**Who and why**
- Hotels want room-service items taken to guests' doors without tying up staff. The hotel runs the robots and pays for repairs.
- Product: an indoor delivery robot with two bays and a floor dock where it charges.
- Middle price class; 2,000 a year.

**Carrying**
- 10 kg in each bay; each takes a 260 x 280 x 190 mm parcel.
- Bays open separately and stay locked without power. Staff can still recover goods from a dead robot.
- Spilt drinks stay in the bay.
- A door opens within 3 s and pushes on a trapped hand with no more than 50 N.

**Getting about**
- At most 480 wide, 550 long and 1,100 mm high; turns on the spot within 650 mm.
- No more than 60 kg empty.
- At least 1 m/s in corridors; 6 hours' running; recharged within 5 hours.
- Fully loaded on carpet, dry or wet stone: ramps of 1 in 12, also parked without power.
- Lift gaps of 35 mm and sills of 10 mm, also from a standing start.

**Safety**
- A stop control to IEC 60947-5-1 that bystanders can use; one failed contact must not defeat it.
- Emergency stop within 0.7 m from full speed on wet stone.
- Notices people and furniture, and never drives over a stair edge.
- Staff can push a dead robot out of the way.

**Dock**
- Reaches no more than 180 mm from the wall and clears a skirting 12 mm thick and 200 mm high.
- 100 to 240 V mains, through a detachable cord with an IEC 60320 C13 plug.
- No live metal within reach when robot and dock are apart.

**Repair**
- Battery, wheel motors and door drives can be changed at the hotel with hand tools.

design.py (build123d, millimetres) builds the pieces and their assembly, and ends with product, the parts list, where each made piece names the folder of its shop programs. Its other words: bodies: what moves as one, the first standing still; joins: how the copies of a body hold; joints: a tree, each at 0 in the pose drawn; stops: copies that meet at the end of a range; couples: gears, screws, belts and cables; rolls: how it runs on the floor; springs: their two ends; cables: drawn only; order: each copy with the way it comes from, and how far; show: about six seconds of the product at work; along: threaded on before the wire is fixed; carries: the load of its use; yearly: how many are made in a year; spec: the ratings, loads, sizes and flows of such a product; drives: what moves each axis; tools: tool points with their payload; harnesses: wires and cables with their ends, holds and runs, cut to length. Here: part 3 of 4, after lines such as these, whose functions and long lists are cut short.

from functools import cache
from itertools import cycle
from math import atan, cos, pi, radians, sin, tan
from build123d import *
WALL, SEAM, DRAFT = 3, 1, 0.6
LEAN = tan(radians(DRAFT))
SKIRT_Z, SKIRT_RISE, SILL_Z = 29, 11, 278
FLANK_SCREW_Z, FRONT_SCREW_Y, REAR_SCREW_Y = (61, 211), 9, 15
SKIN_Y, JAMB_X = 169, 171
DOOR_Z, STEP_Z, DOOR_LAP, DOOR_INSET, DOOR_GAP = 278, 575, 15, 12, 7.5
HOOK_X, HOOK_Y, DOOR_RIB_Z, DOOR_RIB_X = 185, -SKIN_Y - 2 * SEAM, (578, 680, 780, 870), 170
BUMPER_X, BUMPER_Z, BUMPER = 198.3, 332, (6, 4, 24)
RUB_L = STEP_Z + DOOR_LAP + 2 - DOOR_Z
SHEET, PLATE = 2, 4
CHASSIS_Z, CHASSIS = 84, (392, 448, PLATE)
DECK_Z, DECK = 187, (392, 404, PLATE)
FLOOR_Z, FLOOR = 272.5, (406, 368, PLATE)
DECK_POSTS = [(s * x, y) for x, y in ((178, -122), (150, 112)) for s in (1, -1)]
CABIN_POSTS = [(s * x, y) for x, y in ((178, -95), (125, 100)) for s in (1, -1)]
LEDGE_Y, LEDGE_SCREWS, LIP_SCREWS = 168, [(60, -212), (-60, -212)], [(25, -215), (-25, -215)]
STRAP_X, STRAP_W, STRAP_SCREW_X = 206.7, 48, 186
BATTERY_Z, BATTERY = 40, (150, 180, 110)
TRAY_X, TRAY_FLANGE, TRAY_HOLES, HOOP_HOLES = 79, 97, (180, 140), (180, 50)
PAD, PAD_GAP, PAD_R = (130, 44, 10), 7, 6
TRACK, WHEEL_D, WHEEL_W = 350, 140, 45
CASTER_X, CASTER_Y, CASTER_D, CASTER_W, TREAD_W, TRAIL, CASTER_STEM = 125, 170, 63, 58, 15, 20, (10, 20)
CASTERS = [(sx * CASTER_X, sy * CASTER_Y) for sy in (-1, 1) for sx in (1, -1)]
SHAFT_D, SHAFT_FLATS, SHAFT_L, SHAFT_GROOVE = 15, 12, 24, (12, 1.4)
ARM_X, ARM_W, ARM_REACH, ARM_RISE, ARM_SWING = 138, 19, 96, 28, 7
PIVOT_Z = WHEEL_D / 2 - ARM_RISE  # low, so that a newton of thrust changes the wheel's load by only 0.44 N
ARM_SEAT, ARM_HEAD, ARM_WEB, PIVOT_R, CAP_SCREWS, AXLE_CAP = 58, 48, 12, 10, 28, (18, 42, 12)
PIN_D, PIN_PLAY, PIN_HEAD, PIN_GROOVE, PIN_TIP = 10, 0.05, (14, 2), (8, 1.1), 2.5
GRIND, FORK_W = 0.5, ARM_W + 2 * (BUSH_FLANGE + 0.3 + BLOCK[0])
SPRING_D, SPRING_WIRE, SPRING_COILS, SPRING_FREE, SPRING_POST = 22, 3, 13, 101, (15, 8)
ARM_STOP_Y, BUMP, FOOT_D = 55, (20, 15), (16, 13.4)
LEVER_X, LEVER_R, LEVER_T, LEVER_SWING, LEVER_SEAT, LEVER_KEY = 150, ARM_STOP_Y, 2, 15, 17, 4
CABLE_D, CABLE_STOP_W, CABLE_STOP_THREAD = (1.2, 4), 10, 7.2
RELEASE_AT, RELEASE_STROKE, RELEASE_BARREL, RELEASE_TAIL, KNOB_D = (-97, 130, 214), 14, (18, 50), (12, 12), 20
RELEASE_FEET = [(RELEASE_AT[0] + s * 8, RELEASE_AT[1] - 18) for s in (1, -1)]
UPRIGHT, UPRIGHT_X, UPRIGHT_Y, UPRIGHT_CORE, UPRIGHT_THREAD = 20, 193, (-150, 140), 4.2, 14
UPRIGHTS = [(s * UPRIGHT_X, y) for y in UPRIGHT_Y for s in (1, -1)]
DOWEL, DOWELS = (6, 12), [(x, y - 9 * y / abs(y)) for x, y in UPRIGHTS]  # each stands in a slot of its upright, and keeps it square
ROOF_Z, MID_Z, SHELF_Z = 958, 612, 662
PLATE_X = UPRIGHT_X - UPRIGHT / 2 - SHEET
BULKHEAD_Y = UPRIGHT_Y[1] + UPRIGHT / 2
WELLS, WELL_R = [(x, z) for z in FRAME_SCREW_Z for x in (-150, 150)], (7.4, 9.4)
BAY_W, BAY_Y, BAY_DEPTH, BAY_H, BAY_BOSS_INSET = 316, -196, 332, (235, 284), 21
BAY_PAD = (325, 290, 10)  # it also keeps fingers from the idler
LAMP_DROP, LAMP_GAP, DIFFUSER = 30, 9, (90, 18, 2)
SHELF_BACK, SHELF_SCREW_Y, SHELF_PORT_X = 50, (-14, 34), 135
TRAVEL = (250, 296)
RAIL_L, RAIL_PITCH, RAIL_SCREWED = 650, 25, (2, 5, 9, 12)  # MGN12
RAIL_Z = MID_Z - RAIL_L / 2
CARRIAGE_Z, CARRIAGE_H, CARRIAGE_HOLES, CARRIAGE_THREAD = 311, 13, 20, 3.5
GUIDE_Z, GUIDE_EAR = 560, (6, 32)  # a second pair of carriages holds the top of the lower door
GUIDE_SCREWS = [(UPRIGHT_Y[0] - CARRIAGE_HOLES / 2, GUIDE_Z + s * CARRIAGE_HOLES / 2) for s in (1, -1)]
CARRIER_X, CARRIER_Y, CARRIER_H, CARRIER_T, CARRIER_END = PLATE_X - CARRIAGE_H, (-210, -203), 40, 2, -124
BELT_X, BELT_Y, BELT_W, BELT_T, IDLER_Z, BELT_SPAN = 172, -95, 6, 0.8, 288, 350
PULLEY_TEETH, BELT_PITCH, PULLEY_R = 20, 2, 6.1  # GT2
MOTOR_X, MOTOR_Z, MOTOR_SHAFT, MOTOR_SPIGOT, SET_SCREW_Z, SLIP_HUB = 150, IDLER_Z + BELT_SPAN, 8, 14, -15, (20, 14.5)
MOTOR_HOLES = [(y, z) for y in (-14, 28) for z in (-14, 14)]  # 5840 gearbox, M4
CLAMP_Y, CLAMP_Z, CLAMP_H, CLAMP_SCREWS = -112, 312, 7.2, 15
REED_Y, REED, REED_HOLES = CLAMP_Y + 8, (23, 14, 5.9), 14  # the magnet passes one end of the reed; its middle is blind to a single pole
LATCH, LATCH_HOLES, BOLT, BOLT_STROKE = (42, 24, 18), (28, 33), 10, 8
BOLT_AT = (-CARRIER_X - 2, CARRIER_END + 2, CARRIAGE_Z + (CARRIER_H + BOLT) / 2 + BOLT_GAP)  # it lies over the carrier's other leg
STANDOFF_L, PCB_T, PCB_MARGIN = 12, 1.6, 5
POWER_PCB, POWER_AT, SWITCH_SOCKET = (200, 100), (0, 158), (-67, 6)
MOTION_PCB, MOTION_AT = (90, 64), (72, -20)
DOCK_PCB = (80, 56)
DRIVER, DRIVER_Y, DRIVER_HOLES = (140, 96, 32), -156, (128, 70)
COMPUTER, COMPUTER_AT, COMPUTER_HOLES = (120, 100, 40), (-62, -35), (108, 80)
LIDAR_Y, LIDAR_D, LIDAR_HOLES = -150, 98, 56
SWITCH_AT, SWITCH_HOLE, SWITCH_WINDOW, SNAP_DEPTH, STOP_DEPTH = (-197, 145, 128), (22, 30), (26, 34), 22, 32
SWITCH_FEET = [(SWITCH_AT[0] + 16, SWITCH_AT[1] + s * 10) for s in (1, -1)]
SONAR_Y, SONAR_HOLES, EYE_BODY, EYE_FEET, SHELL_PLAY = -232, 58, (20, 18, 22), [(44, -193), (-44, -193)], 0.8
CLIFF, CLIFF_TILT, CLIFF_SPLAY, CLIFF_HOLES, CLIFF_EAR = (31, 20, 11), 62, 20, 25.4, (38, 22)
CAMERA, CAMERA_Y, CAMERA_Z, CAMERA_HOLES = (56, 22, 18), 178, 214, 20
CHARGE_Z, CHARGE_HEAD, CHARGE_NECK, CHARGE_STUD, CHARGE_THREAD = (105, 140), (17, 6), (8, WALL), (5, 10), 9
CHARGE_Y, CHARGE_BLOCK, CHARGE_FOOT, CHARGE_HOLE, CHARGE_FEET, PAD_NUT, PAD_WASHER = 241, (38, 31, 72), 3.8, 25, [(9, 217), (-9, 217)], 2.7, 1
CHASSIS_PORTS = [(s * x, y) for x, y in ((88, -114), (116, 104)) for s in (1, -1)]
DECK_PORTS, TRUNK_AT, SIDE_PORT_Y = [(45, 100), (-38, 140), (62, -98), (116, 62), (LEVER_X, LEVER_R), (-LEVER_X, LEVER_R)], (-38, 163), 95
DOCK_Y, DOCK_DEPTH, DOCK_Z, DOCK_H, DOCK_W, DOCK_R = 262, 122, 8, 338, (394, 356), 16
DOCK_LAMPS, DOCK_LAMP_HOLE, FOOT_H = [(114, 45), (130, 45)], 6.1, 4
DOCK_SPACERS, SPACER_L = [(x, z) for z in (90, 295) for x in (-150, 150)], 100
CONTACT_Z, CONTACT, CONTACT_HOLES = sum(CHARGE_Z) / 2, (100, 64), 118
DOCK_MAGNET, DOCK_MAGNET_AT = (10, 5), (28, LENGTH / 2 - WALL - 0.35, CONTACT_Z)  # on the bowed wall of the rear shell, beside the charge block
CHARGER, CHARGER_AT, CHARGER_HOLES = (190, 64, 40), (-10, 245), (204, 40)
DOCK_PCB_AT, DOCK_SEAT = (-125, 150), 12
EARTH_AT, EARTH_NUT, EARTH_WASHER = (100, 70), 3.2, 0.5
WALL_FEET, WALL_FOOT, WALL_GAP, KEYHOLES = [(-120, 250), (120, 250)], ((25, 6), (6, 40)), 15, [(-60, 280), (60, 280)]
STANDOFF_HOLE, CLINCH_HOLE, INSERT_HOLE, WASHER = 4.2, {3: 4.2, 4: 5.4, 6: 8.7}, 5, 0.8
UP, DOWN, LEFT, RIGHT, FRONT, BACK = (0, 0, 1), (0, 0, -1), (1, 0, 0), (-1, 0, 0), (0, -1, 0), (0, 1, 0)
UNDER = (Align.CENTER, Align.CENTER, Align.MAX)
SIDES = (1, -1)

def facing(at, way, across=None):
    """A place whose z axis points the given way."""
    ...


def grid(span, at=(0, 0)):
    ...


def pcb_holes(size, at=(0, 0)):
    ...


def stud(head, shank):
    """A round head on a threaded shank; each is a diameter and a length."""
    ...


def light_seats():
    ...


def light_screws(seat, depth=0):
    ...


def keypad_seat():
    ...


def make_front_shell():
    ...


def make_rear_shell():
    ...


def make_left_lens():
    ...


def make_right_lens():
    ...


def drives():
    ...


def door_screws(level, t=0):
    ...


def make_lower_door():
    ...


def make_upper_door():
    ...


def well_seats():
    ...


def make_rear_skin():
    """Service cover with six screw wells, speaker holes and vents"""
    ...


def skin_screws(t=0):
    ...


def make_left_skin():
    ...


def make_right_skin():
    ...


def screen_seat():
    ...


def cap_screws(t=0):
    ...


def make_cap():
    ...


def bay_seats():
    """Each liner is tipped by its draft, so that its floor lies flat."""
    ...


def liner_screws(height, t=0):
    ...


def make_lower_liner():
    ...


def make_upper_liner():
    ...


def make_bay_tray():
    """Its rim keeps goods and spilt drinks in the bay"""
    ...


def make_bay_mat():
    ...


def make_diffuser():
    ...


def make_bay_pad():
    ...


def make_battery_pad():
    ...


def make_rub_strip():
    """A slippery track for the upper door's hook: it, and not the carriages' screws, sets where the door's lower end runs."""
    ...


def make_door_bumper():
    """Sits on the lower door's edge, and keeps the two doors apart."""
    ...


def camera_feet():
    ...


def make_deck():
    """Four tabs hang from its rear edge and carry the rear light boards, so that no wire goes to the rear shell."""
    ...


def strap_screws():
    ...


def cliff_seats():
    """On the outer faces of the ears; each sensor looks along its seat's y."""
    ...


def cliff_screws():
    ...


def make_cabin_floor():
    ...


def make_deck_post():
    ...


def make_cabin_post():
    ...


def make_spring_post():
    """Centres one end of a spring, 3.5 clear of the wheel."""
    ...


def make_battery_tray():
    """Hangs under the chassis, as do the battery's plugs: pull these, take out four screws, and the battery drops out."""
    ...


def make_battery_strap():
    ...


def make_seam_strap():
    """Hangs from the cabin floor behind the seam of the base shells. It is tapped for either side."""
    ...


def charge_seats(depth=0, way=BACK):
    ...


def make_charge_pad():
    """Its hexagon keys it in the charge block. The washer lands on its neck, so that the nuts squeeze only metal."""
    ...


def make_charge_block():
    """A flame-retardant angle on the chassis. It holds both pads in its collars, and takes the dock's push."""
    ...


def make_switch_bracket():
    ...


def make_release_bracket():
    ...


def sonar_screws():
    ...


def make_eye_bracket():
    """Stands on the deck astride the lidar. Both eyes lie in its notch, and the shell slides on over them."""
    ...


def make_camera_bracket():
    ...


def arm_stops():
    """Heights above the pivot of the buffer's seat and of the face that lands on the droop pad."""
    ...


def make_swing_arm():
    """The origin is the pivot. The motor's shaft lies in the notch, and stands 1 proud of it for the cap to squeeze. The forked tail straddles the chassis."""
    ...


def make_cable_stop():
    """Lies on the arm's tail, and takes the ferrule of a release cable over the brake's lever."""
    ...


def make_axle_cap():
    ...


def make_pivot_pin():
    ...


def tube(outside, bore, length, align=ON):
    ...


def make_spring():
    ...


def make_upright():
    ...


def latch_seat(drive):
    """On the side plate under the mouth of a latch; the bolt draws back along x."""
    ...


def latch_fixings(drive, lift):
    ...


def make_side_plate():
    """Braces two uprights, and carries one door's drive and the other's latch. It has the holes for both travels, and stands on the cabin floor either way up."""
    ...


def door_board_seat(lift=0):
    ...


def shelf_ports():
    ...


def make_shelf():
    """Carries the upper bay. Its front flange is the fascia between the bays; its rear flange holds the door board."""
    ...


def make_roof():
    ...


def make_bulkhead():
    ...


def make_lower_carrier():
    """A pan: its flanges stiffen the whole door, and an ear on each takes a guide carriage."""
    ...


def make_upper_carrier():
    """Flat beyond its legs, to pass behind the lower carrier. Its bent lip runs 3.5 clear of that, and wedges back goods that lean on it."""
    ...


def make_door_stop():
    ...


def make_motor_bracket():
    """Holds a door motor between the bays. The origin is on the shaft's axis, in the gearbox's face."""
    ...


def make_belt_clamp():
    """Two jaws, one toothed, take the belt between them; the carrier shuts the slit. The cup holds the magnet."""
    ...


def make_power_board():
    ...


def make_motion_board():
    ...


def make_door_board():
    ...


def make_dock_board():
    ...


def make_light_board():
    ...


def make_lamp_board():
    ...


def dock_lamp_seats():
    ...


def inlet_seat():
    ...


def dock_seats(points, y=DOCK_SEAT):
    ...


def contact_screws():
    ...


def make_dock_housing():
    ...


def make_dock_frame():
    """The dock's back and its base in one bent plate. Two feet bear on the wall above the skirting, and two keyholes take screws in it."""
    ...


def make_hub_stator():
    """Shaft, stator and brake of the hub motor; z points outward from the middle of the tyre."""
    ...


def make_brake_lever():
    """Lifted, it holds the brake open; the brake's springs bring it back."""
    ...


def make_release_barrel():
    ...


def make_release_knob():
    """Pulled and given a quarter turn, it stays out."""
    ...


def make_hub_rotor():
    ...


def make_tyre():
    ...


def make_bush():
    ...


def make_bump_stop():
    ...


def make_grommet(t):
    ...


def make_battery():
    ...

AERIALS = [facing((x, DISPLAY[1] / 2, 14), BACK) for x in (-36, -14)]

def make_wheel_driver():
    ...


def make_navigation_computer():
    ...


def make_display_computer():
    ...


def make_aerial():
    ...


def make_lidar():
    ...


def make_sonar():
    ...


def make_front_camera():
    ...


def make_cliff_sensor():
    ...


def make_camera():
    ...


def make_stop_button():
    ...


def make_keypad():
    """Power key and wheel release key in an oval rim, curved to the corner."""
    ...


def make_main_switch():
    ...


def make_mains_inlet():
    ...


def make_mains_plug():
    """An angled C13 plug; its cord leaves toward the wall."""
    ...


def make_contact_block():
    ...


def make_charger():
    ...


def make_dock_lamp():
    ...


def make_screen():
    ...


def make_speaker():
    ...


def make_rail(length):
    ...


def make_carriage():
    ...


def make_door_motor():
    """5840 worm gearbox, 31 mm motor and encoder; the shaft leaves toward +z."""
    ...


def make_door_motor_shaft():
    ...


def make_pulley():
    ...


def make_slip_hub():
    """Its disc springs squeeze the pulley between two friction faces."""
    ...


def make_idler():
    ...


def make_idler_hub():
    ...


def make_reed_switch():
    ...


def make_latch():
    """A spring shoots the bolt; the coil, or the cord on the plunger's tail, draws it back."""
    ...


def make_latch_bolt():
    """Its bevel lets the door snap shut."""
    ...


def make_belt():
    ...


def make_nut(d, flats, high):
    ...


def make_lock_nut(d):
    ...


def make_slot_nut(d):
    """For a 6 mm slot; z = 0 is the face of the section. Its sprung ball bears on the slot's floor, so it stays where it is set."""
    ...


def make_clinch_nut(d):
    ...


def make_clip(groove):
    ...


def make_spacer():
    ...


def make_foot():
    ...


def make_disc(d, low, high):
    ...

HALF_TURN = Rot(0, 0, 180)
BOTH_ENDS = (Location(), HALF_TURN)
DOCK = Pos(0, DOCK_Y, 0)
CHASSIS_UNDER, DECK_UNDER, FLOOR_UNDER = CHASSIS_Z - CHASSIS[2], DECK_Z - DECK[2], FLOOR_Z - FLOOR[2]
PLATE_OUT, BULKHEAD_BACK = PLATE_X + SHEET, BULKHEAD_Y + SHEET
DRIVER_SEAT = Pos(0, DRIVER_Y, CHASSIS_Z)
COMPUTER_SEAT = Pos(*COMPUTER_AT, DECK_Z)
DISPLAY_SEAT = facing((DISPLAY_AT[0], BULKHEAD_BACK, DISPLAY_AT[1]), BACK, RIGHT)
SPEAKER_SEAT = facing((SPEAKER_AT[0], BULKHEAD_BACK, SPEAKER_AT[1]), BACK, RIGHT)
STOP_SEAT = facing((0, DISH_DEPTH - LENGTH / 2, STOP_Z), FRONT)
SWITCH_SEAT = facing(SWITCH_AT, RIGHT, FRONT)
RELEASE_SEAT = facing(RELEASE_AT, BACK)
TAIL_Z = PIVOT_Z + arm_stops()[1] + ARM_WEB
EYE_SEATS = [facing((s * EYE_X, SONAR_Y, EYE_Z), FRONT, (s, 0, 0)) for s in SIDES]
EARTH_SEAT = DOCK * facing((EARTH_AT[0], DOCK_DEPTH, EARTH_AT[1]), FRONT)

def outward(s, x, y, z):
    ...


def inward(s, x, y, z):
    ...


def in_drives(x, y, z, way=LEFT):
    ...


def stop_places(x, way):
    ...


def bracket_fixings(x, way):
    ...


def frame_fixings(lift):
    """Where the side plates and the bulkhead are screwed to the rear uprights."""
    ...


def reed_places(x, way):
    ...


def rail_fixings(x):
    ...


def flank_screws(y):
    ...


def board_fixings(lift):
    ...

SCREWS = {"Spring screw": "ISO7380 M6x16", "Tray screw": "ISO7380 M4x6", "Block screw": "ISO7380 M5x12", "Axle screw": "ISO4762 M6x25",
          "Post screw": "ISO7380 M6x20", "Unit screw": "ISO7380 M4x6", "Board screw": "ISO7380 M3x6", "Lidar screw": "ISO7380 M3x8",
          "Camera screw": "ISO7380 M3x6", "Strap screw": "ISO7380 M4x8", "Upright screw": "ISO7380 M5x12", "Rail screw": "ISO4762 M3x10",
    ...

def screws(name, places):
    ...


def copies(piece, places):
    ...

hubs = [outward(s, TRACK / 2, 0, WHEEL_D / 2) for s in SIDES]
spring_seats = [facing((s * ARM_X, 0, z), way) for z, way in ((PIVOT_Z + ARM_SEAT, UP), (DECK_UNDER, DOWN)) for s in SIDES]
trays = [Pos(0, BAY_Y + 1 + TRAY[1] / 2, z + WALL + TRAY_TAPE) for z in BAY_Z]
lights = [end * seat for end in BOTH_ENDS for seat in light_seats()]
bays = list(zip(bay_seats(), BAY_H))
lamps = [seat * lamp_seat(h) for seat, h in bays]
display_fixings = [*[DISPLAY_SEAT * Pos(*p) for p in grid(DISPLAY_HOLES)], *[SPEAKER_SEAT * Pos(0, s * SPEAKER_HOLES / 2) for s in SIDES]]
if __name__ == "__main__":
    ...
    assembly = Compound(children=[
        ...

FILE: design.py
        *copies(make_swing_arm(), [Pos(s * ARM_X, -ARM_REACH, PIVOT_Z) for s in SIDES]),  # Swing arm
        *copies(make_bush(), [facing((s * ARM_X + k * ARM_W / 2, -ARM_REACH, PIVOT_Z), (k, 0, 0)) for s in SIDES for k in SIDES]),  # Arm bush

        *copies(make_pivot_pin(), [outward(s, ARM_X + FORK_W / 2, -ARM_REACH, PIVOT_Z) for s in SIDES]),  # Pivot pin
        *copies(make_clip(PIN_GROOVE[0]), [facing((s * (ARM_X - FORK_W / 2 - 0.35), -ARM_REACH, PIVOT_Z), (-s, 0, 0), DOWN) for s in SIDES]),  # Pin clip
        *copies(make_hub_stator(), hubs),  # Hub stator
        *copies(make_hub_rotor(), hubs),  # Hub rotor
        *copies(make_tyre(), hubs),  # Tyre
        *copies(make_brake_lever(), [facing((s * LEVER_X, 0, WHEEL_D / 2), LEFT) for s in SIDES]),  # Brake lever
        *copies(make_cable_stop(), [facing((s * ARM_X, ARM_STOP_Y, TAIL_Z), UP, (s, 0, 0)) for s in SIDES]),  # Cable stop
        *screws("Tail screw", [Pos(s * ARM_X, ARM_STOP_Y, TAIL_Z + SHEET) for s in SIDES]),  # Tail screw
        Pos(*RELEASE_AT[:2], DECK_Z) * make_release_bracket(),  # Release bracket-1
        RELEASE_SEAT * make_release_barrel(),  # Release barrel-1
        RELEASE_SEAT * make_release_knob(),  # Release knob-1
        RELEASE_SEAT * Pos(0, 0, -SHEET - 6) * make_nut(RELEASE_TAIL[0], 18, 6),  # Release nut-1
        *copies(make_axle_cap(), [Pos(s * ARM_X, 0, (WHEEL_D - SHAFT_FLATS) / 2) for s in SIDES]),  # Axle cap
        *screws("Axle screw", [facing((s * ARM_X, k * CAP_SCREWS / 2, (WHEEL_D - SHAFT_FLATS) / 2 - AXLE_CAP[2]), DOWN) for s in SIDES for k in SIDES]),  # Axle screw
        *copies(make_clip(SHAFT_GROOVE[0]), [facing((s * (ARM_X - ARM_W / 2 - 0.15), 0, WHEEL_D / 2), (-s, 0, 0), DOWN) for s in SIDES]),  # Axle clip
        *copies(make_bump_stop(), [Pos(s * ARM_X, ARM_STOP_Y, PIVOT_Z + arm_stops()[0]) for s in SIDES]),  # Bump stop
        *copies(make_foot(), [facing((s * ARM_X, ARM_STOP_Y, CHASSIS_Z), DOWN) for s in SIDES]),  # Droop stop
        *copies(make_spring(), spring_seats[:2]),  # Spring
        *copies(make_spring_post(), spring_seats),  # Spring post
        *screws("Spring screw", [seat * Pos(0, 0, SPRING_POST[1]) for seat in spring_seats]),  # Spring screw
        Pos(0, 0, BATTERY_Z) * make_battery_tray(),  # Battery tray-1
        Pos(0, 0, BATTERY_Z) * make_battery(),  # Battery-1
        Pos(0, 0, BATTERY_Z + BATTERY[2] + PAD_GAP - PAD[2]) * make_battery_pad(),  # Battery pad-1
        Pos(0, 0, BATTERY_Z + BATTERY[2] + PAD_GAP) * make_battery_strap(),  # Battery strap-1
        *screws("Tray screw", [facing((*p, CHASSIS_UNDER - SHEET), DOWN) for p in grid(TRAY_HOLES)]),  # Tray screw
        *screws("Tray screw", [Pos(*p, CHASSIS_Z + SHEET) for p in grid(HOOP_HOLES)]),  # Tray screw
        Pos(*SWITCH_AT[:2], CHASSIS_Z) * Rot(0, 0, 90) * make_switch_bracket(),  # Switch bracket-1
        SWITCH_SEAT * make_main_switch(),  # Main switch-1
        DRIVER_SEAT * make_wheel_driver(),  # Wheel driver-1
        *screws("Unit screw", [DRIVER_SEAT * Pos(*p, SHEET) for p in grid(DRIVER_HOLES)]),  # Unit screw
        *copies(tube(STANDOFF_HOLE, 3, STANDOFF_L), board_fixings(0)),  # Standoff
        Pos(*POWER_AT, CHASSIS_UNDER + STANDOFF_L) * make_power_board(),  # Power board-1
        Pos(*MOTION_AT, DECK_UNDER + STANDOFF_L) * make_motion_board(),  # Motion board-1
        door_board_seat(STANDOFF_L) * make_door_board(),  # Door board-1
        *screws("Board screw", board_fixings(STANDOFF_L + PCB_T)),  # Board screw
        *copies(make_grommet(PLATE), [*[Pos(*p, CHASSIS_Z) for p in CHASSIS_PORTS], *[Pos(*p, DECK_Z) for p in DECK_PORTS], Pos(*TRUNK_AT, FLOOR_Z)]),  # Plate grommet
        *copies(make_deck_post(), [Pos(*p, DECK_UNDER) for p in DECK_POSTS]),  # Deck post
        Pos(0, 0, DECK_UNDER) * make_deck(),  # Deck-1
        *copies(make_cabin_post(), [Pos(*p, FLOOR_UNDER) for p in CABIN_POSTS]),  # Cabin post
        *screws("Post screw", [*[facing((*p, CHASSIS_UNDER), DOWN) for p in DECK_POSTS], *[Pos(*p, DECK_Z) for p in DECK_POSTS]]),  # Post screw
        *screws("Post screw", [*[facing((*p, DECK_UNDER), DOWN) for p in CABIN_POSTS], *[Pos(*p, FLOOR_Z) for p in CABIN_POSTS]]),  # Post screw
        Pos(0, LIDAR_Y, DECK_Z) * make_lidar(),  # Lidar-1
        *screws("Lidar screw", [facing((*p, DECK_UNDER), DOWN) for p in grid((LIDAR_HOLES, LIDAR_HOLES), (0, LIDAR_Y))]),  # Lidar screw
        COMPUTER_SEAT * make_navigation_computer(),  # Navigation computer-1
        Pos(0, CAMERA_Y, DECK_Z) * make_camera_bracket(),  # Camera bracket-1
        facing((0, CAMERA_Y, CAMERA_Z), BACK) * make_camera(),  # Depth camera-1
        *screws("Camera screw", [facing((s * CAMERA_HOLES / 2, CAMERA_Y - SHEET, CAMERA_Z), FRONT) for s in SIDES]),  # Camera screw
        make_eye_bracket(),  # Eye bracket-1
        *screws("Unit screw", [Pos(*p, DECK_Z + SHEET) for p in [*grid(COMPUTER_HOLES, COMPUTER_AT), *camera_feet(), *EYE_FEET, *RELEASE_FEET]]),  # Unit screw
        *screws("Unit screw", [Pos(*p, CHASSIS_Z + SHEET) for p in SWITCH_FEET]),  # Unit screw
        *copies(make_cliff_sensor(), cliff_seats()),  # Cliff sensor
        *screws("Cliff screw", cliff_screws()),  # Cliff screw
        Pos(0, 0, FLOOR_UNDER) * make_cabin_floor(),  # Cabin floor-1
        *copies(make_disc(DOWEL[0], 0, DOWEL[1]), [Pos(*p, FLOOR_UNDER) for p in DOWELS]),  # Dowel
        *copies(make_seam_strap(), [end * Pos(STRAP_X, 0, FLOOR_UNDER) for end in BOTH_ENDS]),  # Seam strap
        *screws("Strap screw", [facing((*p, FLOOR_UNDER - PLATE), DOWN) for p in strap_screws()]),  # Strap screw
        *copies(make_upright(), [Pos(*p, FLOOR_Z) for p in UPRIGHTS]),  # Upright
        *screws("Upright screw", [*[facing((*p, FLOOR_UNDER), DOWN) for p in UPRIGHTS], *[Pos(*p, ROOF_Z + SHEET) for p in UPRIGHTS]]),  # Upright screw
        Pos(0, 0, ROOF_Z) * make_roof(),  # Roof-1
        *copies(make_side_plate(), in_drives(PLATE_X, 0, MID_Z)),  # Side plate
        *copies(make_grommet(SHEET), [*in_drives(PLATE_OUT, SIDE_PORT_Y, MID_Z), *shelf_ports()]),  # Sheet grommet
        *copies(make_slot_nut(4), frame_fixings(0)),  # Frame nut
        *copies(tube(9, 4.3, WASHER), frame_fixings(SHEET)),  # Frame washer
        *screws("Frame screw", frame_fixings(SHEET + WASHER)),  # Frame screw
        Pos(0, 0, SHELF_Z) * make_shelf(),  # Shelf-1
        *screws("Shelf screw", [outward(s, PLATE_OUT, y, MID_Z) for s in SIDES for y in SHELF_SCREW_Y]),  # Shelf screw
        *copies(make_clinch_nut(4), [*[inward(s, PLATE_X - SHEET, y, MID_Z) for s in SIDES for y in SHELF_SCREW_Y],
                                     *[facing((x, BULKHEAD_Y, z), FRONT) for x, z in WELLS], *bracket_fixings(PLATE_OUT, LEFT)]),  # Clinch nut
        *copies(make_rail(RAIL_L), [inward(s, PLATE_X, UPRIGHT_Y[0], RAIL_Z) for s in SIDES]),  # Door rail
        *copies(make_carriage(), [inward(s, PLATE_X, UPRIGHT_Y[0], z) for z in (CARRIAGE_Z, GUIDE_Z) for s in SIDES]),  # Lower carriage
        *copies(make_carriage(), [inward(s, PLATE_X, UPRIGHT_Y[0], 2 * MID_Z - CARRIAGE_Z) for s in SIDES]),  # Upper carriage
        *copies(make_slot_nut(3), rail_fixings(PLATE_OUT)),  # Rail nut
        *screws("Rail screw", rail_fixings(PLATE_X - 3.5)),  # Rail screw
        make_lower_carrier(),  # Lower carrier-1
        drives()[1] * make_upper_carrier(),  # Upper carrier-1
        *screws("Carriage screw", [inward(s, CARRIER_X - CARRIER_T, *p) for s in SIDES for z in (CARRIAGE_Z, 2 * MID_Z - CARRIAGE_Z)
                                   for p in grid((CARRIAGE_HOLES, CARRIAGE_HOLES), (UPRIGHT_Y[0], z))]),  # Carriage screw
        *screws("Carriage screw", [inward(s, CARRIER_X - CARRIER_T, *p) for s in SIDES for p in GUIDE_SCREWS]),  # Carriage screw
        *copies(make_belt_clamp(), in_drives(CARRIER_X, CLAMP_Y, CLAMP_Z)),  # Belt clamp
        *copies(make_disc(6, 0, 3), in_drives(CARRIER_X + CLAMP_H - 3, CLAMP_Y, CLAMP_Z)),  # Magnet
        *screws("Clamp screw", [p * Pos(0, s * CLAMP_SCREWS / 2) for p in in_drives(CARRIER_X - CARRIER_T, CLAMP_Y, CLAMP_Z, RIGHT) for s in SIDES]),  # Clamp screw
        *copies(make_motor_bracket(), [drive * Pos(MOTOR_X, BELT_Y, MOTOR_Z) for drive in drives()]),  # Motor bracket
        *screws("Bracket screw", bracket_fixings(PLATE_X - SHEET, RIGHT)),  # Bracket screw
        *copies(make_door_motor(), in_drives(MOTOR_X, BELT_Y, MOTOR_Z)),  # Door motor
        *copies(make_door_motor_shaft(), in_drives(MOTOR_X, BELT_Y, MOTOR_Z)),  # Door motor shaft
        *screws("Motor screw", [p * Pos(*hole) for p in in_drives(MOTOR_X + SHEET, BELT_Y, MOTOR_Z) for hole in MOTOR_HOLES]),  # Motor screw
        *copies(make_slip_hub(), in_drives(BELT_X, BELT_Y, MOTOR_Z)),  # Slip hub
        *copies(make_pulley(), in_drives(BELT_X, BELT_Y, MOTOR_Z)),  # Pulley
        *copies(make_disc(3, -5, 0), in_drives(BELT_X + SET_SCREW_Z, BELT_Y + 8, MOTOR_Z, BACK)),  # Pulley set screw
        *copies(make_idler(), in_drives(BELT_X, BELT_Y, IDLER_Z)),  # Idler
        *copies(make_idler_hub(), in_drives(BELT_X, BELT_Y, IDLER_Z)),  # Idler hub
        *screws("Idler screw", in_drives(BELT_X - 5.3, BELT_Y, IDLER_Z, RIGHT)),  # Idler screw
        *copies(make_belt(), in_drives(BELT_X, BELT_Y, IDLER_Z + BELT_SPAN / 2)),  # Belt
        *copies(make_door_stop(), stop_places(PLATE_X, RIGHT)),  # Door stop
        *copies(make_lock_nut(4), [*in_drives(PLATE_OUT, BELT_Y, IDLER_Z), *stop_places(PLATE_OUT, LEFT)]),  # Lock nut
        *copies(make_reed_switch(), reed_places(PLATE_OUT, LEFT)),  # Reed switch
        *screws("Reed screw", [p * Pos(s * REED_HOLES / 2, 0) for p in reed_places(PLATE_X, RIGHT) for s in SIDES]),  # Reed screw
        *copies(make_lock_nut(3), [p * Pos(s * REED_HOLES / 2, 0) for p in reed_places(PLATE_OUT + REED[2], LEFT) for s in SIDES]),  # Reed nut
        *copies(make_latch(), map(latch_seat, drives())),  # Latch
        *copies(make_latch_bolt(), in_drives(*BOLT_AT)),  # Latch bolt
        *screws("Latch screw", [p for drive in drives() for p in latch_fixings(drive, SHEET)]),  # Latch screw
        *copies(make_clinch_nut(3), [p * Rot(180, 0, 0) for drive in drives() for p in latch_fixings(drive, -SHEET)]),  # Latch nut
        make_front_shell(),  # Front shell-1
        HALF_TURN * make_rear_shell(),  # Rear shell-1
        facing(DOCK_MAGNET_AT, (-0.02, -1, 0), UP) * make_disc(DOCK_MAGNET[0], 0, DOCK_MAGNET[1]),  # Dock magnet-1
        *copies(make_left_lens(), BOTH_ENDS),  # Left lens
        *copies(make_right_lens(), BOTH_ENDS),  # Right lens
        *copies(make_light_board(), lights),  # Light board
        *copies(make_lamp_board(), lamps),  # Lamp board
        *screws("Light screw", [p for seat in light_seats() + lamps for p in light_screws(seat)]),  # Light screw
        STOP_SEAT * make_stop_button(),  # Stop button-1
        STOP_SEAT * Pos(0, 0, -WALL - 5) * tube(29, 22, 5),  # Button ring-1
        EYE_SEATS[0] * make_sonar(),  # Sonar-1
        EYE_SEATS[1] * make_front_camera(),  # Front camera-1
        *screws("Sonar screw", sonar_screws()),  # Sonar screw
        keypad_seat() * make_keypad(),  # Keypad-1
        make_charge_block(),  # Charge block-1
        *copies(tube(9, 4.3, WASHER), [Pos(*p, CHASSIS_Z + CHARGE_FOOT) for p in CHARGE_FEET]),  # Charge washer
        *screws("Charge screw", [Pos(*p, CHASSIS_Z + CHARGE_FOOT + WASHER) for p in CHARGE_FEET]),  # Charge screw
        *copies(make_charge_pad(), charge_seats()),  # Charge pad
        *copies(tube(10, 5.3, PAD_WASHER), charge_seats(WALL, FRONT)),  # Pad washer
        *copies(make_nut(5, 8, PAD_NUT), [p for gap in (0, PAD_NUT + 1) for p in charge_seats(WALL + PAD_WASHER + gap, FRONT)]),  # Pad nut
        *screws("Shell screw", [end * Pos(x, y, SILL_Z + y * LEAN) for end in BOTH_ENDS for x, y in LEDGE_SCREWS]),  # Shell screw
        *screws("Shell screw", [end * facing((*p, CHASSIS_UNDER - 2.5), DOWN) for end in BOTH_ENDS for p in LIP_SCREWS]),  # Shell screw
        *screws("Front flank screw", flank_screws(-FRONT_SCREW_Y)),  # Front flank screw
        *screws("Rear flank screw", flank_screws(REAR_SCREW_Y)),  # Rear flank screw
        make_left_skin(),  # Left skin-1
        make_right_skin(),  # Right skin-1
        *screws("Skin screw", [end * p for end in BOTH_ENDS for p in skin_screws(SHEET)]),  # Skin screw
        *copies(make_rub_strip(), [facing((s * HOOK_X, HOOK_Y - WALL / 2, DOOR_Z + RUB_L / 2), (0, 0, s), (s, 0, 0)) for s in SIDES]),  # Rub strip
        *copies(make_door_bumper(), [Pos(s * BUMPER_X, -SKIN_Y - DOOR_GAP - BUMPER[1] / 2, BUMPER_Z - BUMPER[2] / 2) for s in SIDES]),  # Door bumper
        make_cap(),  # Cap-1
        screen_seat() * make_screen(),  # Screen-1
        *screws("Cap screw", cap_screws(SHEET)),  # Cap screw
        make_lower_door(),  # Lower door-1
        make_upper_door(),  # Upper door-1
        *copies(tube(INSERT_HOLE, 4, 8, UNDER), [*door_screws(0), *door_screws(1),
                                                 *[DOCK * p for p in dock_seats(DOCK_SPACERS, DOCK_DEPTH - SPACER_L)]]),  # Insert
        *screws("Door screw", [*door_screws(0, CARRIER_T), *door_screws(1, CARRIER_T)]),  # Door screw
        Pos(0, BAY_PAD[1] / 2 - LEDGE_Y + 1, FLOOR_Z) * make_bay_pad(),  # Bay pad-1
        bay_seats()[0] * make_lower_liner(),  # Lower liner-1
        bay_seats()[1] * make_upper_liner(),  # Upper liner-1
        *copies(make_bay_tray(), trays),  # Bay tray
        *copies(make_bay_mat(), [tray * Pos(0, 0, SHEET) for tray in trays]),  # Bay mat
        *copies(make_diffuser(), [seat * facing((0, BAY_DEPTH, h / 2 - LAMP_DROP), BACK) for seat, h in bays]),  # Diffuser
        facing((0, BULKHEAD_BACK, MID_Z), FRONT) * make_bulkhead(),  # Bulkhead-1
        *screws("Liner screw", [seat * p for seat, h in bays for p in liner_screws(h, SHEET)]),  # Liner screw
        DISPLAY_SEAT * make_display_computer(),  # Display computer-1
        *copies(make_aerial(), [DISPLAY_SEAT * p for p in AERIALS]),  # Aerial
        SPEAKER_SEAT * make_speaker(),  # Speaker-1
        *screws("Display screw", [p * Pos(0, 0, SHEET) for p in display_fixings]),  # Display screw
        *copies(make_clinch_nut(3), [p * Pos(0, 0, -SHEET) * Rot(180, 0, 0) for p in display_fixings]),  # Display nut
        HALF_TURN * make_rear_skin(),  # Rear skin-1
        *screws("Service screw", [HALF_TURN * seat * Pos(0, 0, WALL) for seat in well_seats()]),  # Service screw
        DOCK * make_dock_housing(),  # Dock housing-1
        DOCK * make_dock_frame(),  # Dock frame-1
        *copies(make_foot(), [DOCK * Pos(*p, FOOT_H) for p in grid((340, 84), (0, 64))]),  # Dock foot
        DOCK * dock_seats([(0, CONTACT_Z)])[0] * make_contact_block(),  # Contact block-1
        DOCK * dock_seats([CHARGER_AT])[0] * make_charger(),  # Charger-1
        DOCK * dock_seats([DOCK_PCB_AT])[0] * make_dock_board(),  # Dock board-1
        *screws("Dock unit screw", [DOCK * p for p in dock_seats([*contact_screws(), *grid(CHARGER_HOLES, CHARGER_AT)], DOCK_SEAT + SHEET)]),  # Dock unit screw
        *screws("Dock unit screw", [DOCK * p for p in dock_seats(pcb_holes(DOCK_PCB, DOCK_PCB_AT), DOCK_SEAT + PCB_T)]),  # Dock unit screw
        DOCK * inlet_seat() * make_mains_inlet(),  # Mains inlet-1
        DOCK * inlet_seat() * make_mains_plug(),  # Mains plug-1
        *copies(make_dock_lamp(), [DOCK * seat for seat in dock_lamp_seats()]),  # Dock lamp
        *copies(make_spacer(), [DOCK * p for p in dock_seats(DOCK_SPACERS, DOCK_DEPTH - SPACER_L)]),  # Dock spacer
        *screws("Dock screw", [DOCK * p for p in dock_seats(DOCK_SPACERS, DOCK_DEPTH + SHEET)]),  # Dock screw
        *screws("Earth stud", [DOCK * p for p in dock_seats([EARTH_AT], DOCK_DEPTH + SHEET)]),  # Earth stud
        *copies(make_clinch_nut(6), [DOCK * p * Rot(180, 0, 0) for p in dock_seats(WALL_FEET, DOCK_DEPTH)]),  # Wall foot nut
        *copies(stud(*WALL_FOOT), [DOCK * p for p in dock_seats(WALL_FEET, DOCK_DEPTH + SHEET + WALL_GAP - WALL_FOOT[0][1])]),  # Wall foot
        *copies(make_nut(6, 10, 3), [DOCK * p for p in dock_seats(WALL_FEET, DOCK_DEPTH + SHEET)]),  # Jam nut
        EARTH_SEAT * tube(8, 4.3, EARTH_WASHER),  # Earth washer-1
        *copies(make_nut(4, 7, EARTH_NUT), [EARTH_SEAT * Pos(0, 0, EARTH_WASHER + gap) for gap in (0, EARTH_NUT + 0.8)]),  # Earth nut
    ])


# The product

def some(piece, first, last=None, step=1):
    """Copies 1 to first, or first to last."""
    return [f"{piece}-{k}" for k in (range(first, last + 1, step) if last else range(1, first + 1))]


def each(k, *pieces):
    return [f"{piece}-{k}" for piece in pieces]


def made(material, finish, *names):
    return {name: {"folder": name.lower().replace(" ", "_"), "material": material, "finish": finish} for name in names}


def unit(name, material, finish, grams, threads=()):
    return {"bought": name, "material": material, "finish": finish, "grams": grams, **({"threads": list(threads)} if threads else {})}


def thread(d, pitch, start, end, male=False):
    return {"male": male, "d": d, "pitch": pitch, "from": start, "to": end}


WHITE, BROWN, BLACK, RUBBER = "#f1efec plastic", "#a4867a plastic", "black plastic", "black rubber"
STEEL, ALUMINIUM = "mild steel S235", "aluminium 6061-T6"
HUB_MOTOR = "servo hub motor 5.5 inch, 24 V 150 W, 5 N m, with spring-applied brake 4 N m and its hand release lever, tyre, sealed bearings, Hall sensors and 1024-line encoder"
CASTER = "twin-wheel swivel castor 63 mm, threaded stem M10 x 20, ball raced, 50 kg"
DOOR_MOTOR = "worm gear motor 5840-31ZY, 24 V 20 W, 225 rpm under load, self-locking, with Hall encoder"
SLIP_PULLEY = "GT2 pulley, 20 teeth, on a friction slip hub set to 0.18 N m, bore 8"
RELEASE = "twist-lock pull knob M12, stroke 14, with two adjustable Bowden cables"
SOLENOID = "solenoid latch 12 V 4 W, locked without power, stroke 8, with manual release"
IDLER = "GT2 idler pulley, 20 teeth, on ball bearings, with its spacer"
RAIL = f"linear ball slide MGN12H, rail {RAIL_L} with three carriages"
CARRIAGE_THREADS = [thread(3, 0.5, (*p, CARRIAGE_H), (*p, CARRIAGE_H - CARRIAGE_THREAD)) for p in grid((CARRIAGE_HOLES, CARRIAGE_HOLES))]

PIECES = {
    **made("ABS", WHITE, "Cap", "Lower liner", "Upper liner", "Bay tray"),
    **made("ABS V0", WHITE, "Front shell", "Rear shell", "Dock housing"),
    **made("PBT-GF30 V0", BLACK, "Charge block"),
    **made("PVC", BLACK, "Rub strip"),
    **made("ABS", BROWN, "Left skin", "Right skin", "Rear skin"),
    **made("PC-ABS", BROWN, "Lower door", "Upper door"),
    **made("PC", "#9fdcff plastic", "Left lens", "Right lens"),
    **made("acrylic", "clear", "Diffuser"),
    **made("PA6-GF30", BLACK, "Belt clamp"),
    **made("foam", "black foam", "Bay pad", "Battery pad"),
    **made("rubber EPDM", RUBBER, "Door bumper", "Bay mat"),
    **made(STEEL, "black paint", "Chassis", "Deck", "Cabin floor"),
    **made(STEEL, "zinc steel", "Swing arm", "Axle cap", "Pivot block", "Seam strap"),
    **made("steel DC01", "zinc steel", "Battery strap", "Camera bracket", "Eye bracket", "Switch bracket", "Release bracket", "Cable stop", "Motor bracket"),
    **made("steel DC01", "black paint", "Battery tray", "Dock frame"),
    **made("free-cutting steel 11SMnPb30", "nickel", "Pivot pin", "Door stop"),
    **made("spring steel", "blackened steel", "Spring"),
    **made(ALUMINIUM, "aluminium", "Deck post", "Cabin post", "Spring post"),
    **made("aluminium 6063-T6", "aluminium", "Upright"),
    **made("aluminium 5052-H32", "aluminium", "Side plate", "Roof", "Bulkhead"),
    **made("aluminium 5052-H32", "white paint", "Shelf", "Lower carrier", "Upper carrier"),
    **made("brass C360", "nickel", "Charge pad"),
    **made("FR4", "green", "Power board", "Motion board", "Door board", "Dock board"),
    **made("FR4", "white", "Light board", "Lamp board"),
    "Hub stator": unit(HUB_MOTOR, STEEL, "steel", 1500),
    "Hub rotor": unit(HUB_MOTOR, ALUMINIUM, "dark grey paint", 950),
    "Tyre": unit(HUB_MOTOR, "rubber", RUBBER, 270),
    "Brake lever": unit(HUB_MOTOR, STEEL, "zinc steel", 12),
    "Release barrel": unit(RELEASE, STEEL, "zinc steel", 110, [thread(RELEASE_TAIL[0], 1.75, (0, 0, 0), (0, 0, -RELEASE_TAIL[1]), True)]),
    "Release knob": unit(RELEASE, STEEL, "black paint", 35),
    "Caster plate": unit(CASTER, STEEL, "zinc steel", 110, [thread(CASTER_STEM[0], 1.5, (0, 0, 0), (0, 0, CASTER_STEM[1]), True)]),
    "Caster fork": unit(CASTER, "PA6-GF30", "#e4e1da plastic", 130),
    "Caster wheel": unit(CASTER, "PA6", "#e4e1da plastic", 100),
    "Caster tread": unit(CASTER, "TPU", "#55565a plastic", 16),
    "Arm bush": unit("flanged polymer bush 10 x 12 x 10", "acetal (POM)", "#d9cf9a plastic", 0.7),
    "Bump stop": unit("rubber buffer 20 x 15 with M6 stud", "rubber", RUBBER, 11, [thread(6, 1, (0, 0, 0), (0, 0, -10), True)]),
    "Battery": unit("lithium iron phosphate battery pack 25.6 V 20 Ah, with BMS protection, thermistor, CAN gauge and 20 A blade fuse", "ABS", "#27508f plastic", 4800),
    "Main switch": unit("snap-in rocker switch 30 x 22, 30 V DC 30 A", "PA6", BLACK, 18),
    "Wheel driver": unit("dual servo driver for hub motors, 24 V, 2 x 15 A, 30 A peak, CAN", ALUMINIUM, "black paint", 520),
    "Navigation computer": unit("fanless navigation computer 12 V 15 W", ALUMINIUM, "dark grey paint", 620),
    "Display computer": unit("Android display computer 12 V 12 W, with 4G, Wi-Fi and amplifier", ALUMINIUM, "dark grey paint", 260,
                             [thread(6.35, 0.706, p.position, (p * Pos(0, 0, 7)).position, True) for p in AERIALS]),
    "Aerial": unit("stub aerial, SMA", "ABS", BLACK, 6, [thread(6.35, 0.706, (0, 0, 0), (0, 0, 8))]),
    "Lidar": unit("2D lidar scanner, 25 m, 5 V 2.5 W", "PC", BLACK, 330, [thread(3, 0.5, (*p, 0), (*p, 7)) for p in grid((LIDAR_HOLES, LIDAR_HOLES))]),
    "Sonar": unit("ultrasonic distance sensor, one probe, 5 V", "ABS", BLACK, 12),
    "Front camera": unit("USB time-of-flight depth camera module, 70 x 100 degrees, 5 V 1.5 W", "ABS", BLACK, 14),
    "Cliff sensor": unit("laser time-of-flight sensor, class 1, 50 to 1500 mm, 12 V, NPN", "ABS", BLACK, 12,
                         [thread(3, 0.5, (s * CLIFF_HOLES / 2, 0, 0), (s * CLIFF_HOLES / 2, 0, CLIFF[2])) for s in SIDES]),

    "Depth camera": unit("USB depth camera 5 V 2 W", ALUMINIUM, BLACK, 45, [thread(3, 0.5, (s * CAMERA_HOLES / 2, 0, 0), (s * CAMERA_HOLES / 2, 0, 6)) for s in SIDES]),
    "Stop button": unit("emergency stop button 22 mm, latching, two NC contacts, 24 V 3 A", "PA6", "#c8202c plastic", 30, [thread(22, 1, (0, 0, 0), (0, 0, -14), True)]),
    "Button ring": unit("knurled panel ring M22 x 1", "PA6", BLACK, 2, [thread(22, 1, (0, 0, 0), (0, 0, 5))]),
    "Keypad": unit("self-adhesive membrane keypad, two keys", "PC", "#8d8a88 plastic", 1),
    "Screen": unit("10.1 inch touch screen, 1280 x 800 panel EJ101IA-01G with cover glass, USB-C, 5 V 4 W", "glass", "#10151c plastic", 450),
    "Speaker": unit("boxed speaker 8 ohm 3 W", "ABS", BLACK, 60),
    "Door rail": unit(RAIL, "stainless steel 420", "steel", 423),
    "Lower carriage": unit(RAIL, "stainless steel 420", "steel", 54, CARRIAGE_THREADS),
    "Upper carriage": unit(RAIL, "stainless steel 420", "steel", 54, CARRIAGE_THREADS),
    "Door motor": unit(DOOR_MOTOR, "zinc", "zinc steel", 340, [thread(4, 0.7, (*p, 0), (*p, -8)) for p in MOTOR_HOLES]),
    "Door motor shaft": unit(DOOR_MOTOR, "steel C45", "steel", 30),
    "Latch": unit(SOLENOID, STEEL, "zinc steel", 95),
    "Latch bolt": unit(SOLENOID, STEEL, "nickel", 18),
    "Pulley": unit(SLIP_PULLEY, ALUMINIUM, "aluminium", 2),
    "Slip hub": unit(SLIP_PULLEY, STEEL, "steel", 32, [thread(3, 0.5, (SLIP_HUB[0] / 2, 0, SET_SCREW_Z), (MOTOR_SHAFT / 2, 0, SET_SCREW_Z))]),
    "Idler": unit(IDLER, ALUMINIUM, "aluminium", 2),
    "Idler hub": unit(IDLER, STEEL, "steel", 4),
    "Belt": unit("timing belt 740-2GT-6", "rubber", RUBBER, 6),
    "Reed switch": unit("flange reed switch 23 x 14, 10 W", "PA6", BLACK, 3),
    "Plate grommet": unit("rubber grommet 24 x 4", "rubber", RUBBER, 1.6),
    "Sheet grommet": unit("rubber grommet 24 x 2", "rubber", RUBBER, 1.2),
    "Rail nut": unit("T-slot nut M3 with spring ball, slot 6", STEEL, "zinc steel", 3, [thread(3, 0.5, (0, 0, -0.4), (0, 0, -5.3))]),
    "Frame nut": unit("T-slot nut M4 with spring ball, slot 6", STEEL, "zinc steel", 3, [thread(4, 0.7, (0, 0, -0.4), (0, 0, -5.3))]),
    "Contact block": unit("sprung two-pole charging contact block 30 V 10 A, with docking switch and reed switch in series", "PA6", BLACK, 190),
    "Dock magnet": unit("neodymium disc magnet 10 x 5", STEEL, "nickel", 3),
    "Charger": unit("double-insulated battery charger 100-240 V to 29.2 V 6 A, with fuse and thermal cut-out", "PC", BLACK, 720),
    "Mains inlet": unit("snap-in mains inlet IEC 60320 C14, 250 V 10 A", "PA6", BLACK, 10),
    "Mains plug": unit("angled plug IEC 60320 C13 on its mains cord", "PVC", BLACK, 18),
    "Earth washer": unit("serrated lock washer DIN 6798 A 4.3", "spring steel", "zinc steel", 0.15),
    "Wall foot": unit("levelling foot 25, M6 x 40", "PA6", BLACK, 13, [thread(6, 1, (0, 0, 0), (0, 0, -WALL_FOOT[1][1]), True)]),
    "Dock lamp": unit("panel LED 6 mm, green, 10 mA", "PC", "#39d353 plastic", 1),
    "Dock spacer": unit("hexagon spacer M4 x 100, male-female", "brass C360", "brass", 35,
                        [thread(4, 0.7, (0, 0, 0), (0, 0, -7), True), thread(4, 0.7, (0, 0, SPACER_L), (0, 0, SPACER_L - 10))]),
    **{name: {"bought": size} for name, size in SCREWS.items()},
    "Rear flank screw": {"bought": SCREWS["Rear flank screw"], "finish": "blackened steel"},
    **{name: {"bought": size} for name, size in {"Pin clip": "DIN6799 8", "Droop stop": "FOOT 16x4", "Dock foot": "FOOT 16x4", "Standoff": f"STANDOFF M3x{STANDOFF_L}",
                                                 "Clinch nut": "CLINCH M4", "Magnet": "MAGNET 6x3", "Pulley set screw": "ISO4026 M3x5", "Lock nut": "ISO10511 M4",
                                                 "Frame washer": "ISO7089 M4", "Caster nut": "ISO7040 M10", "Reed nut": "ISO10511 M3", "Display nut": "CLINCH M3",
                                                 "Pad nut": "ISO4035 M5", "Earth nut": "ISO4032 M4", "Insert": "INSERT M4x8", "Axle clip": "DIN6799 12",
                                                 "Dowel": "ISO2338 6x12", "Latch nut": "CLINCH M3", "Wall foot nut": "CLINCH M6", "Jam nut": "ISO4035 M6",
                                                 "Release nut": "ISO4035 M12", "Pad washer": "ISO7089 M5", "Charge washer": "ISO7089 M4"}.items()},
}

HANDS = [(1, "left", 1), (2, "right", -1)]  # copy, name, side
DOORS = [(1, "lower", 1), (2, "upper", -1)]  # copy, name, side of its drive and way it opens
DOCK_COPIES = [*each(1, "Dock housing", "Dock frame", "Contact block", "Charger", "Dock board", "Mains inlet", "Mains plug"), *some("Dock foot", 4),
               *some("Dock unit screw", 10), *some("Dock lamp", 2), *some("Dock spacer", 4), *some("Dock screw", 4), *some("Insert", 9, 12),
               "Earth stud-1", "Earth washer-1", *some("Earth nut", 2), *some("Wall foot", 2), *some("Wall foot nut", 2), *some("Jam nut", 2)]
BODIES, JOINTS, STOPS, COUPLES, DRIVES, SPRINGS, CORDS = {"frame": ["Chassis-1"]}, [], [], [], [], [], []


def joint(name, on, members, at, axis, kind="hinge", **more):
    BODIES[name] = members
    JOINTS.append({"name": name, "type": kind, "on": on, "moves": name, "at": list(at), "axis": axis, **more})


# The knob in the rear slot opens both brakes without any power, and a hand rolls the robot away.
joint("release", "frame", ["Release knob-1"], (RELEASE_SEAT * Pos(0, 0, RELEASE_BARREL[1] - 10)).position, BACK, "slide", range=[0, RELEASE_STROKE],
      holds_by=each(1, "Release knob", "Release barrel"))
STOPS += [{"joint": "release", "at": at, "between": each(1, "Release knob", "Release barrel")} for at in (0, RELEASE_STROKE)]

for k, hand, s in HANDS:
    arm, wheel, lever = f"{hand} arm", f"{hand} wheel", f"{hand} brake lever"
    joint(arm, "frame", [*each(k, "Swing arm", "Hub stator", "Axle cap", "Axle clip", "Bump stop", "Spring post", "Spring screw", "Cable stop", "Tail screw"),
                         *some("Arm bush", 2 * k - 1, 2 * k), *some("Axle screw", 2 * k - 1, 2 * k)],
          (s * ARM_X, -ARM_REACH, PIVOT_Z), LEFT, range=[-ARM_SWING, ARM_SWING])  # it droops only over a dip
    joint(wheel, arm, each(k, "Hub rotor", "Tyre"), (s * TRACK / 2, 0, WHEEL_D / 2), LEFT)
    STOPS += [{"joint": arm, "at": ARM_SWING, "between": [f"Bump stop-{k}", "Chassis-1"]},
              {"joint": arm, "at": -ARM_SWING, "between": each(k, "Swing arm", "Droop stop")}]
    SPRINGS.append({"copy": f"Spring-{k}", "from": [arm, [s * ARM_X, 0, PIVOT_Z + ARM_SEAT]], "to": ["frame", [s * ARM_X, 0, DECK_UNDER]]})
    DRIVES.append({"joint": wheel, "by": each(k, "Hub stator", "Hub rotor"), "rated": 5, "peak": 9, "speed": 984, "brake": True})
    joint(lever, arm, [f"Brake lever-{k}"], (s * LEVER_X, 0, WHEEL_D / 2), LEFT, range=[0, LEVER_SWING])
    STOPS += [{"joint": lever, "at": at, "between": each(k, "Brake lever", "Hub stator")} for at in (0, LEVER_SWING)]
    COUPLES.append({"follows": lever, "drive": "release", "ratio": LEVER_SWING / RELEASE_STROKE, "cable": True})
    start, outlet = (list((RELEASE_SEAT * Pos(s * CABLE_D[1] / 2, 0, z)).position) for z in (4, -RELEASE_TAIL[1]))
    bow = [["frame", [x, LEVER_R, FLOOR_UNDER - 12], LEFT] for x in (-40, 100)] if hand == "left" else []
    sheath = [["frame", outlet, FRONT], *bow, ["frame", [s * LEVER_X, LEVER_R, DECK_UNDER], DOWN], [arm, [s * LEVER_X, LEVER_R, TAIL_Z + SHEET], DOWN]]
    CORDS += [{"d": CABLE_D[0], "finish": "steel", "through": [["release", start, FRONT], *sheath, [lever, [s * LEVER_X, LEVER_R, WHEEL_D / 2], DOWN]]},
              {"d": CABLE_D[1], "finish": BLACK, "through": sheath}]

for k, (x, y) in enumerate(CASTERS, 1):
    joint(f"swivel {k}", "frame", [f"Caster fork-{k}"], (x, y, CHASSIS_UNDER - 18), UP)
    joint(f"caster {k}", f"swivel {k}", [f"Caster wheel-{k}", *some("Caster tread", 2 * k - 1, 2 * k)], (x, y - TRAIL, CASTER_D / 2), LEFT)

# The doors cannot both be open: the door board drives one only while the other's reed switch says shut.
# A latch locks each shut door; the drive then tugs the door, and the encoder shows whether the bolt has shot. A cord behind the rear skin draws each latch.
# Without power the worm holds a door where it is. The slip hub gives at 28 N, nearly twice a door's weight, so a hand still moves it.
# The couple is 9 degrees of the pulley to a mm of the door. The peak is the board's limit for lifting, 0.16 N m at the pulley; a sinking door gets half the current.
for (k, level, s), drive, travel in zip(DOORS, drives(), TRAVEL):
    leaf, pulley, idler, bolt, pan = f"{level} door", f"{level} pulley", f"{level} idler", f"{level} bolt", f"{level.title()} carrier-1"
    x, y, z = (drive * Pos(BOLT_AT)).position
    joint(bolt, "frame", [f"Latch bolt-{k}"], (x, y, z), BACK, "slide", range=[0, BOLT_STROKE])
    joint(leaf, "frame", [f"{level.title()} door-1", pan, *some(f"{level.title()} carriage", 2), *each(k, "Belt clamp", "Magnet"),
                          *some("Carriage screw", 4 * k - 3, 4 * k), *some("Carriage screw", 4 * k + 5, 4 * k + 8), *some("Clamp screw", 2 * k - 1, 2 * k),
                          *some("Insert", 4 * k - 3, 4 * k), *some("Door screw", 4 * k - 3, 4 * k)],
          (drive * Pos(PLATE_X - 5, UPRIGHT_Y[0], CARRIAGE_Z)).position, (0, 0, s), "slide", range=[0, travel], after={bolt: BOLT_STROKE},
          holds_by=each(k, "Door motor shaft", "Door motor"))
    joint(pulley, "frame", each(k, "Door motor shaft", "Slip hub", "Pulley", "Pulley set screw"), (drive * Pos(BELT_X, BELT_Y, MOTOR_Z)).position, (-s, 0, 0))
    joint(idler, "frame", [f"Idler-{k}"], (drive * Pos(BELT_X, BELT_Y, IDLER_Z)).position, (-s, 0, 0))
    STOPS += [{"joint": leaf, "at": at, "between": [pan, f"Door stop-{n}"]} for at, n in ((0, 2 * k - 1), (travel, 2 * k))]
    STOPS += [{"joint": bolt, "at": at, "between": each(k, "Latch bolt", "Latch")} for at in (0, BOLT_STROKE)]
    COUPLES += [{"follows": pulley, "drive": leaf, "ratio": 360 / (PULLEY_TEETH * BELT_PITCH), "between": each(k, "Pulley", "Belt clamp"), "belt": f"Belt-{k}"},
                {"follows": idler, "drive": pulley, "between": each(k, "Idler", "Pulley"), "belt": f"Belt-{k}"}]
    DRIVES.append({"joint": leaf, "by": each(k, "Door motor", "Door motor shaft"), "rated": 25, "peak": round(160 * 2 * pi / (PULLEY_TEETH * BELT_PITCH)), "speed": 150})
    DRIVES.append({"joint": bolt, "by": each(k, "Latch", "Latch bolt"), "rated": 3, "peak": 5, "speed": 100})
    tail = [["frame", [x, BULKHEAD_BACK + out, z - drop], way] for out, drop, way in ((2, 0, BACK), (18, 18, DOWN), (18, 50, DOWN))]  # it ends in a knot
    CORDS.append({"d": 1.5, "finish": "red nylon cord", "through": [[bolt, [x, y + LATCH[0] + 7, z], BACK], *tail]})
BODIES["lower door"] += [*some("Door bumper", 2), *some("Lower carriage", 3, 4), *some("Carriage screw", 17, 20)]

joint("dock", "frame", DOCK_COPIES, (0, CHARGE_Y + CHARGE_HEAD[1], CONTACT_Z), BACK, "slide", range=[0, 700], loose=True)


def joined(names, to, how):
    return [[name, to, how] for name in names]


JOINS = [
    *joined(some("Standoff", 6), "Chassis-1", "press"), *joined([*some("Standoff", 7, 10), *some("Standoff", 15, 18)], "Deck-1", "press"),
    *joined([*some("Standoff", 11, 14), *some("Clinch nut", 4)], "Shelf-1", "press"),
    *joined([*some("Clinch nut", 5, 10), *some("Display nut", 6)], "Bulkhead-1", "press"),
    *joined(some("Clinch nut", 11, 12), "Side plate-1", "press"), *joined(some("Clinch nut", 13, 14), "Side plate-2", "press"),
    *joined(some("Latch nut", 4), "Side plate-2", "press"), *joined(some("Latch nut", 5, 8), "Side plate-1", "press"),
    *joined(some("Dowel", 4), "Cabin floor-1", "press"), *joined(some("Wall foot nut", 2), "Dock frame-1", "press"),
    *[j for k, level, s in DOORS for j in ([f"Bay tray-{k}", f"{level.title()} liner-1", "glue"], [f"Bay mat-{k}", f"Bay tray-{k}", "rests"])],
    *joined(some("Door bumper", 2), "Lower door-1", "glue"),
    *joined(some("Insert", 4), "Lower door-1", "press"), *joined(some("Insert", 5, 8), "Upper door-1", "press"), *joined(some("Insert", 9, 12), "Dock housing-1", "press"),
    *[j for k, hand, s in HANDS for j in (*joined(some("Arm bush", 2 * k - 1, 2 * k), f"Swing arm-{k}", "press"), *joined([f"Magnet-{k}"], f"Belt clamp-{k}", "glue"),
                                  *joined([f"Rub strip-{k}"], f"{hand.title()} skin-1", "glue"))],
    *joined(some("Droop stop", 2), "Chassis-1", "glue"), ["Main switch-1", "Switch bracket-1", "snap"], ["Battery pad-1", "Battery strap-1", "glue"],
    *joined(each(1, "Left lens", "Right lens", "Keypad"), "Front shell-1", "glue"), *joined(each(2, "Left lens", "Right lens"), "Rear shell-1", "glue"),
    ["Dock magnet-1", "Rear shell-1", "glue"],
    ["Screen-1", "Cap-1", "glue"], ["Bay pad-1", "Cabin floor-1", "glue"], ["Diffuser-1", "Lower liner-1", "glue"], ["Diffuser-2", "Upper liner-1", "glue"],
    *joined(some("Dock foot", 4), "Dock frame-1", "glue"), *joined(some("Dock lamp", 2), "Dock housing-1", "glue"),
    ["Mains inlet-1", "Dock housing-1", "snap"], ["Mains plug-1", "Mains inlet-1", "press"],
]


def put(names, way=UP, travel=30):
    return {"put": [names] if isinstance(names, str) else names, "from": list(way), "travel": travel}


def aside(name, first, steps, way, travel):
    """A group that is built on the bench and then fitted."""
    return [{"group": name, "steps": [{"put": [first]}, *steps]}, put(f"@{name}", way, travel)]


def suspension_steps(k, hand, s):
    pair = (2 * k - 1, 2 * k)
    return [*aside(f"{hand} wheel set", f"Swing arm-{k}", [
        put(f"Arm bush-{2 * k - 1}", LEFT), put(f"Arm bush-{2 * k}", RIGHT), {"put": [f"Bump stop-{k}"], "path": [[0, 0, 12], [0, 40, 0]]},
        put(f"Spring post-{k}"), put(f"Spring screw-{k}"), put(f"Cable stop-{k}"), put(f"Tail screw-{k}"),
        put(each(k, "Hub stator", "Hub rotor", "Tyre", "Brake lever"), (s, 0, 0)), put(f"Axle cap-{k}", DOWN), put(some("Axle screw", *pair), DOWN), put(f"Axle clip-{k}"),
        put(f"Pivot block-{2 * k - 1}", LEFT), put(f"Pivot block-{2 * k}", RIGHT), put(f"Pivot pin-{k}", (s, 0, 0), 60), put(f"Pin clip-{k}")], (s, 0, 0), 120),
        put(some("Block screw", 4 * k - 3, 4 * k))]


def drive_steps(k, level, s):
    out, inside = (s, 0, 0), (-s, 0, 0)
    pair, four, other_four = (2 * k - 1, 2 * k), (4 * k - 3, 4 * k), (9 - 4 * k, 12 - 4 * k)
    motor = aside(f"{level} motor", f"Motor bracket-{k}", [put(each(k, "Door motor", "Door motor shaft"), inside), put(some("Motor screw", *four), out),
                                                           put(each(k, "Slip hub", "Pulley"), out), put(f"Pulley set screw-{k}", BACK, 15)], inside, 30)
    return [*aside(f"{level} drive", f"Side plate-{k}", [
        put([f"Sheet grommet-{k}", *some("Clinch nut", 2 * k + 9, 2 * k + 10), *some("Latch nut", *other_four)], out),
        put(each(3 - k, "Latch", "Latch bolt"), inside), put(some("Latch screw", *other_four), inside),
        put(each(k, "Idler hub", "Idler"), inside), put(f"Idler screw-{k}", inside),
        put(some("Door stop", *pair), inside), put([f"Lock nut-{k}", *some("Lock nut", 2 * k + 1, 2 * k + 2)], out),
        put(some("Reed screw", *four), inside), put(some("Reed switch", *pair), out), put(some("Reed nut", *four), out)], inside, 60),
        put(some("Frame washer", 3 * k - 2, 3 * k), inside), put(some("Frame screw", 3 * k - 2, 3 * k), inside), *motor, put(some("Bracket screw", *pair), inside),
        put([*each(k, "Door rail", "Lower carriage", "Upper carriage"), f"Lower carriage-{k + 2}"], inside),
        put(some("Rail screw", 8 * k - 7, 8 * k), inside)]


def cliff_steps(k):
    way = Plane(cliff_seats()[k - 1]).z_dir
    return [put(f"Cliff sensor-{k}", way), put(some("Cliff screw", 2 * k - 1, 2 * k), -way)]


def skin_steps(k, hand, s):
    return [*aside(f"{hand} skin", f"{hand.title()} skin-1", [put(f"Rub strip-{k}", FRONT)], (s, 0, 0), 60),
            put(some("Skin screw", 4 * k - 3, 4 * k), (-s, 0, 0))]


def door_steps():
    """The lower door slides up into the upper door's hooks, and the two are let down into the rub strips together."""
    lower = aside("lower door", "Lower door-1", [put(some("Insert", 4), BACK), put("Door bumper-1", LEFT), put("Door bumper-2", RIGHT)], DOWN, 30)
    return [{"group": "doors", "steps": [{"put": ["Upper door-1"]}, put(some("Insert", 5, 8), BACK), *lower]},
            {"put": ["@doors"], "path": [[0, 0, DOOR_LAP + 5], [0, -90, 0]]}, put(some("Door screw", 8), BACK)]


def opened(k, level, s):
    """The cord draws the latch, and the door is pushed open by hand."""
    return {f"Latch bolt-{k}": [0, BOLT_STROKE, 0], **{name: [0, 0, s * TRAVEL[k - 1]] for name in BODIES[f"{level} door"]}}


def bay_steps(k, level, s):
    """A liner goes in through its open door. With it out, belts, motors, rails and the skins' screws are at hand."""
    tray = aside(f"{level} tray", f"Bay tray-{k}", [put(f"Bay mat-{k}")], FRONT, 340)
    group, step = aside(f"{level} bay", f"{level.title()} liner-1", [put(f"Diffuser-{k}", BACK), put(f"Lamp board-{k}", BACK),
                                                                    put(some("Light screw", 2 * k + 3, 2 * k + 4), BACK), *tray], FRONT, 420)
    return [group, {**step, "aside": opened(k, level, s)}]


INLET_WAY = Plane(inlet_seat()).z_dir
ORDER = [
    {"put": ["Chassis-1"]}, put(some("Standoff", 6), DOWN), put([*some("Plate grommet", 4), *some("Droop stop", 2)]),
    *[put([*each(k, "Caster plate", "Caster fork", "Caster wheel"), *some("Caster tread", 2 * k - 1, 2 * k)], DOWN) for k in (1, 2, 3, 4)],
    put(some("Caster nut", 4)),
    *[step for hand in HANDS for step in suspension_steps(*hand)],
    *aside("battery strap", "Battery strap-1", [put("Battery pad-1", DOWN, 80)], UP, 30), put(some("Tray screw", 5, 8)),
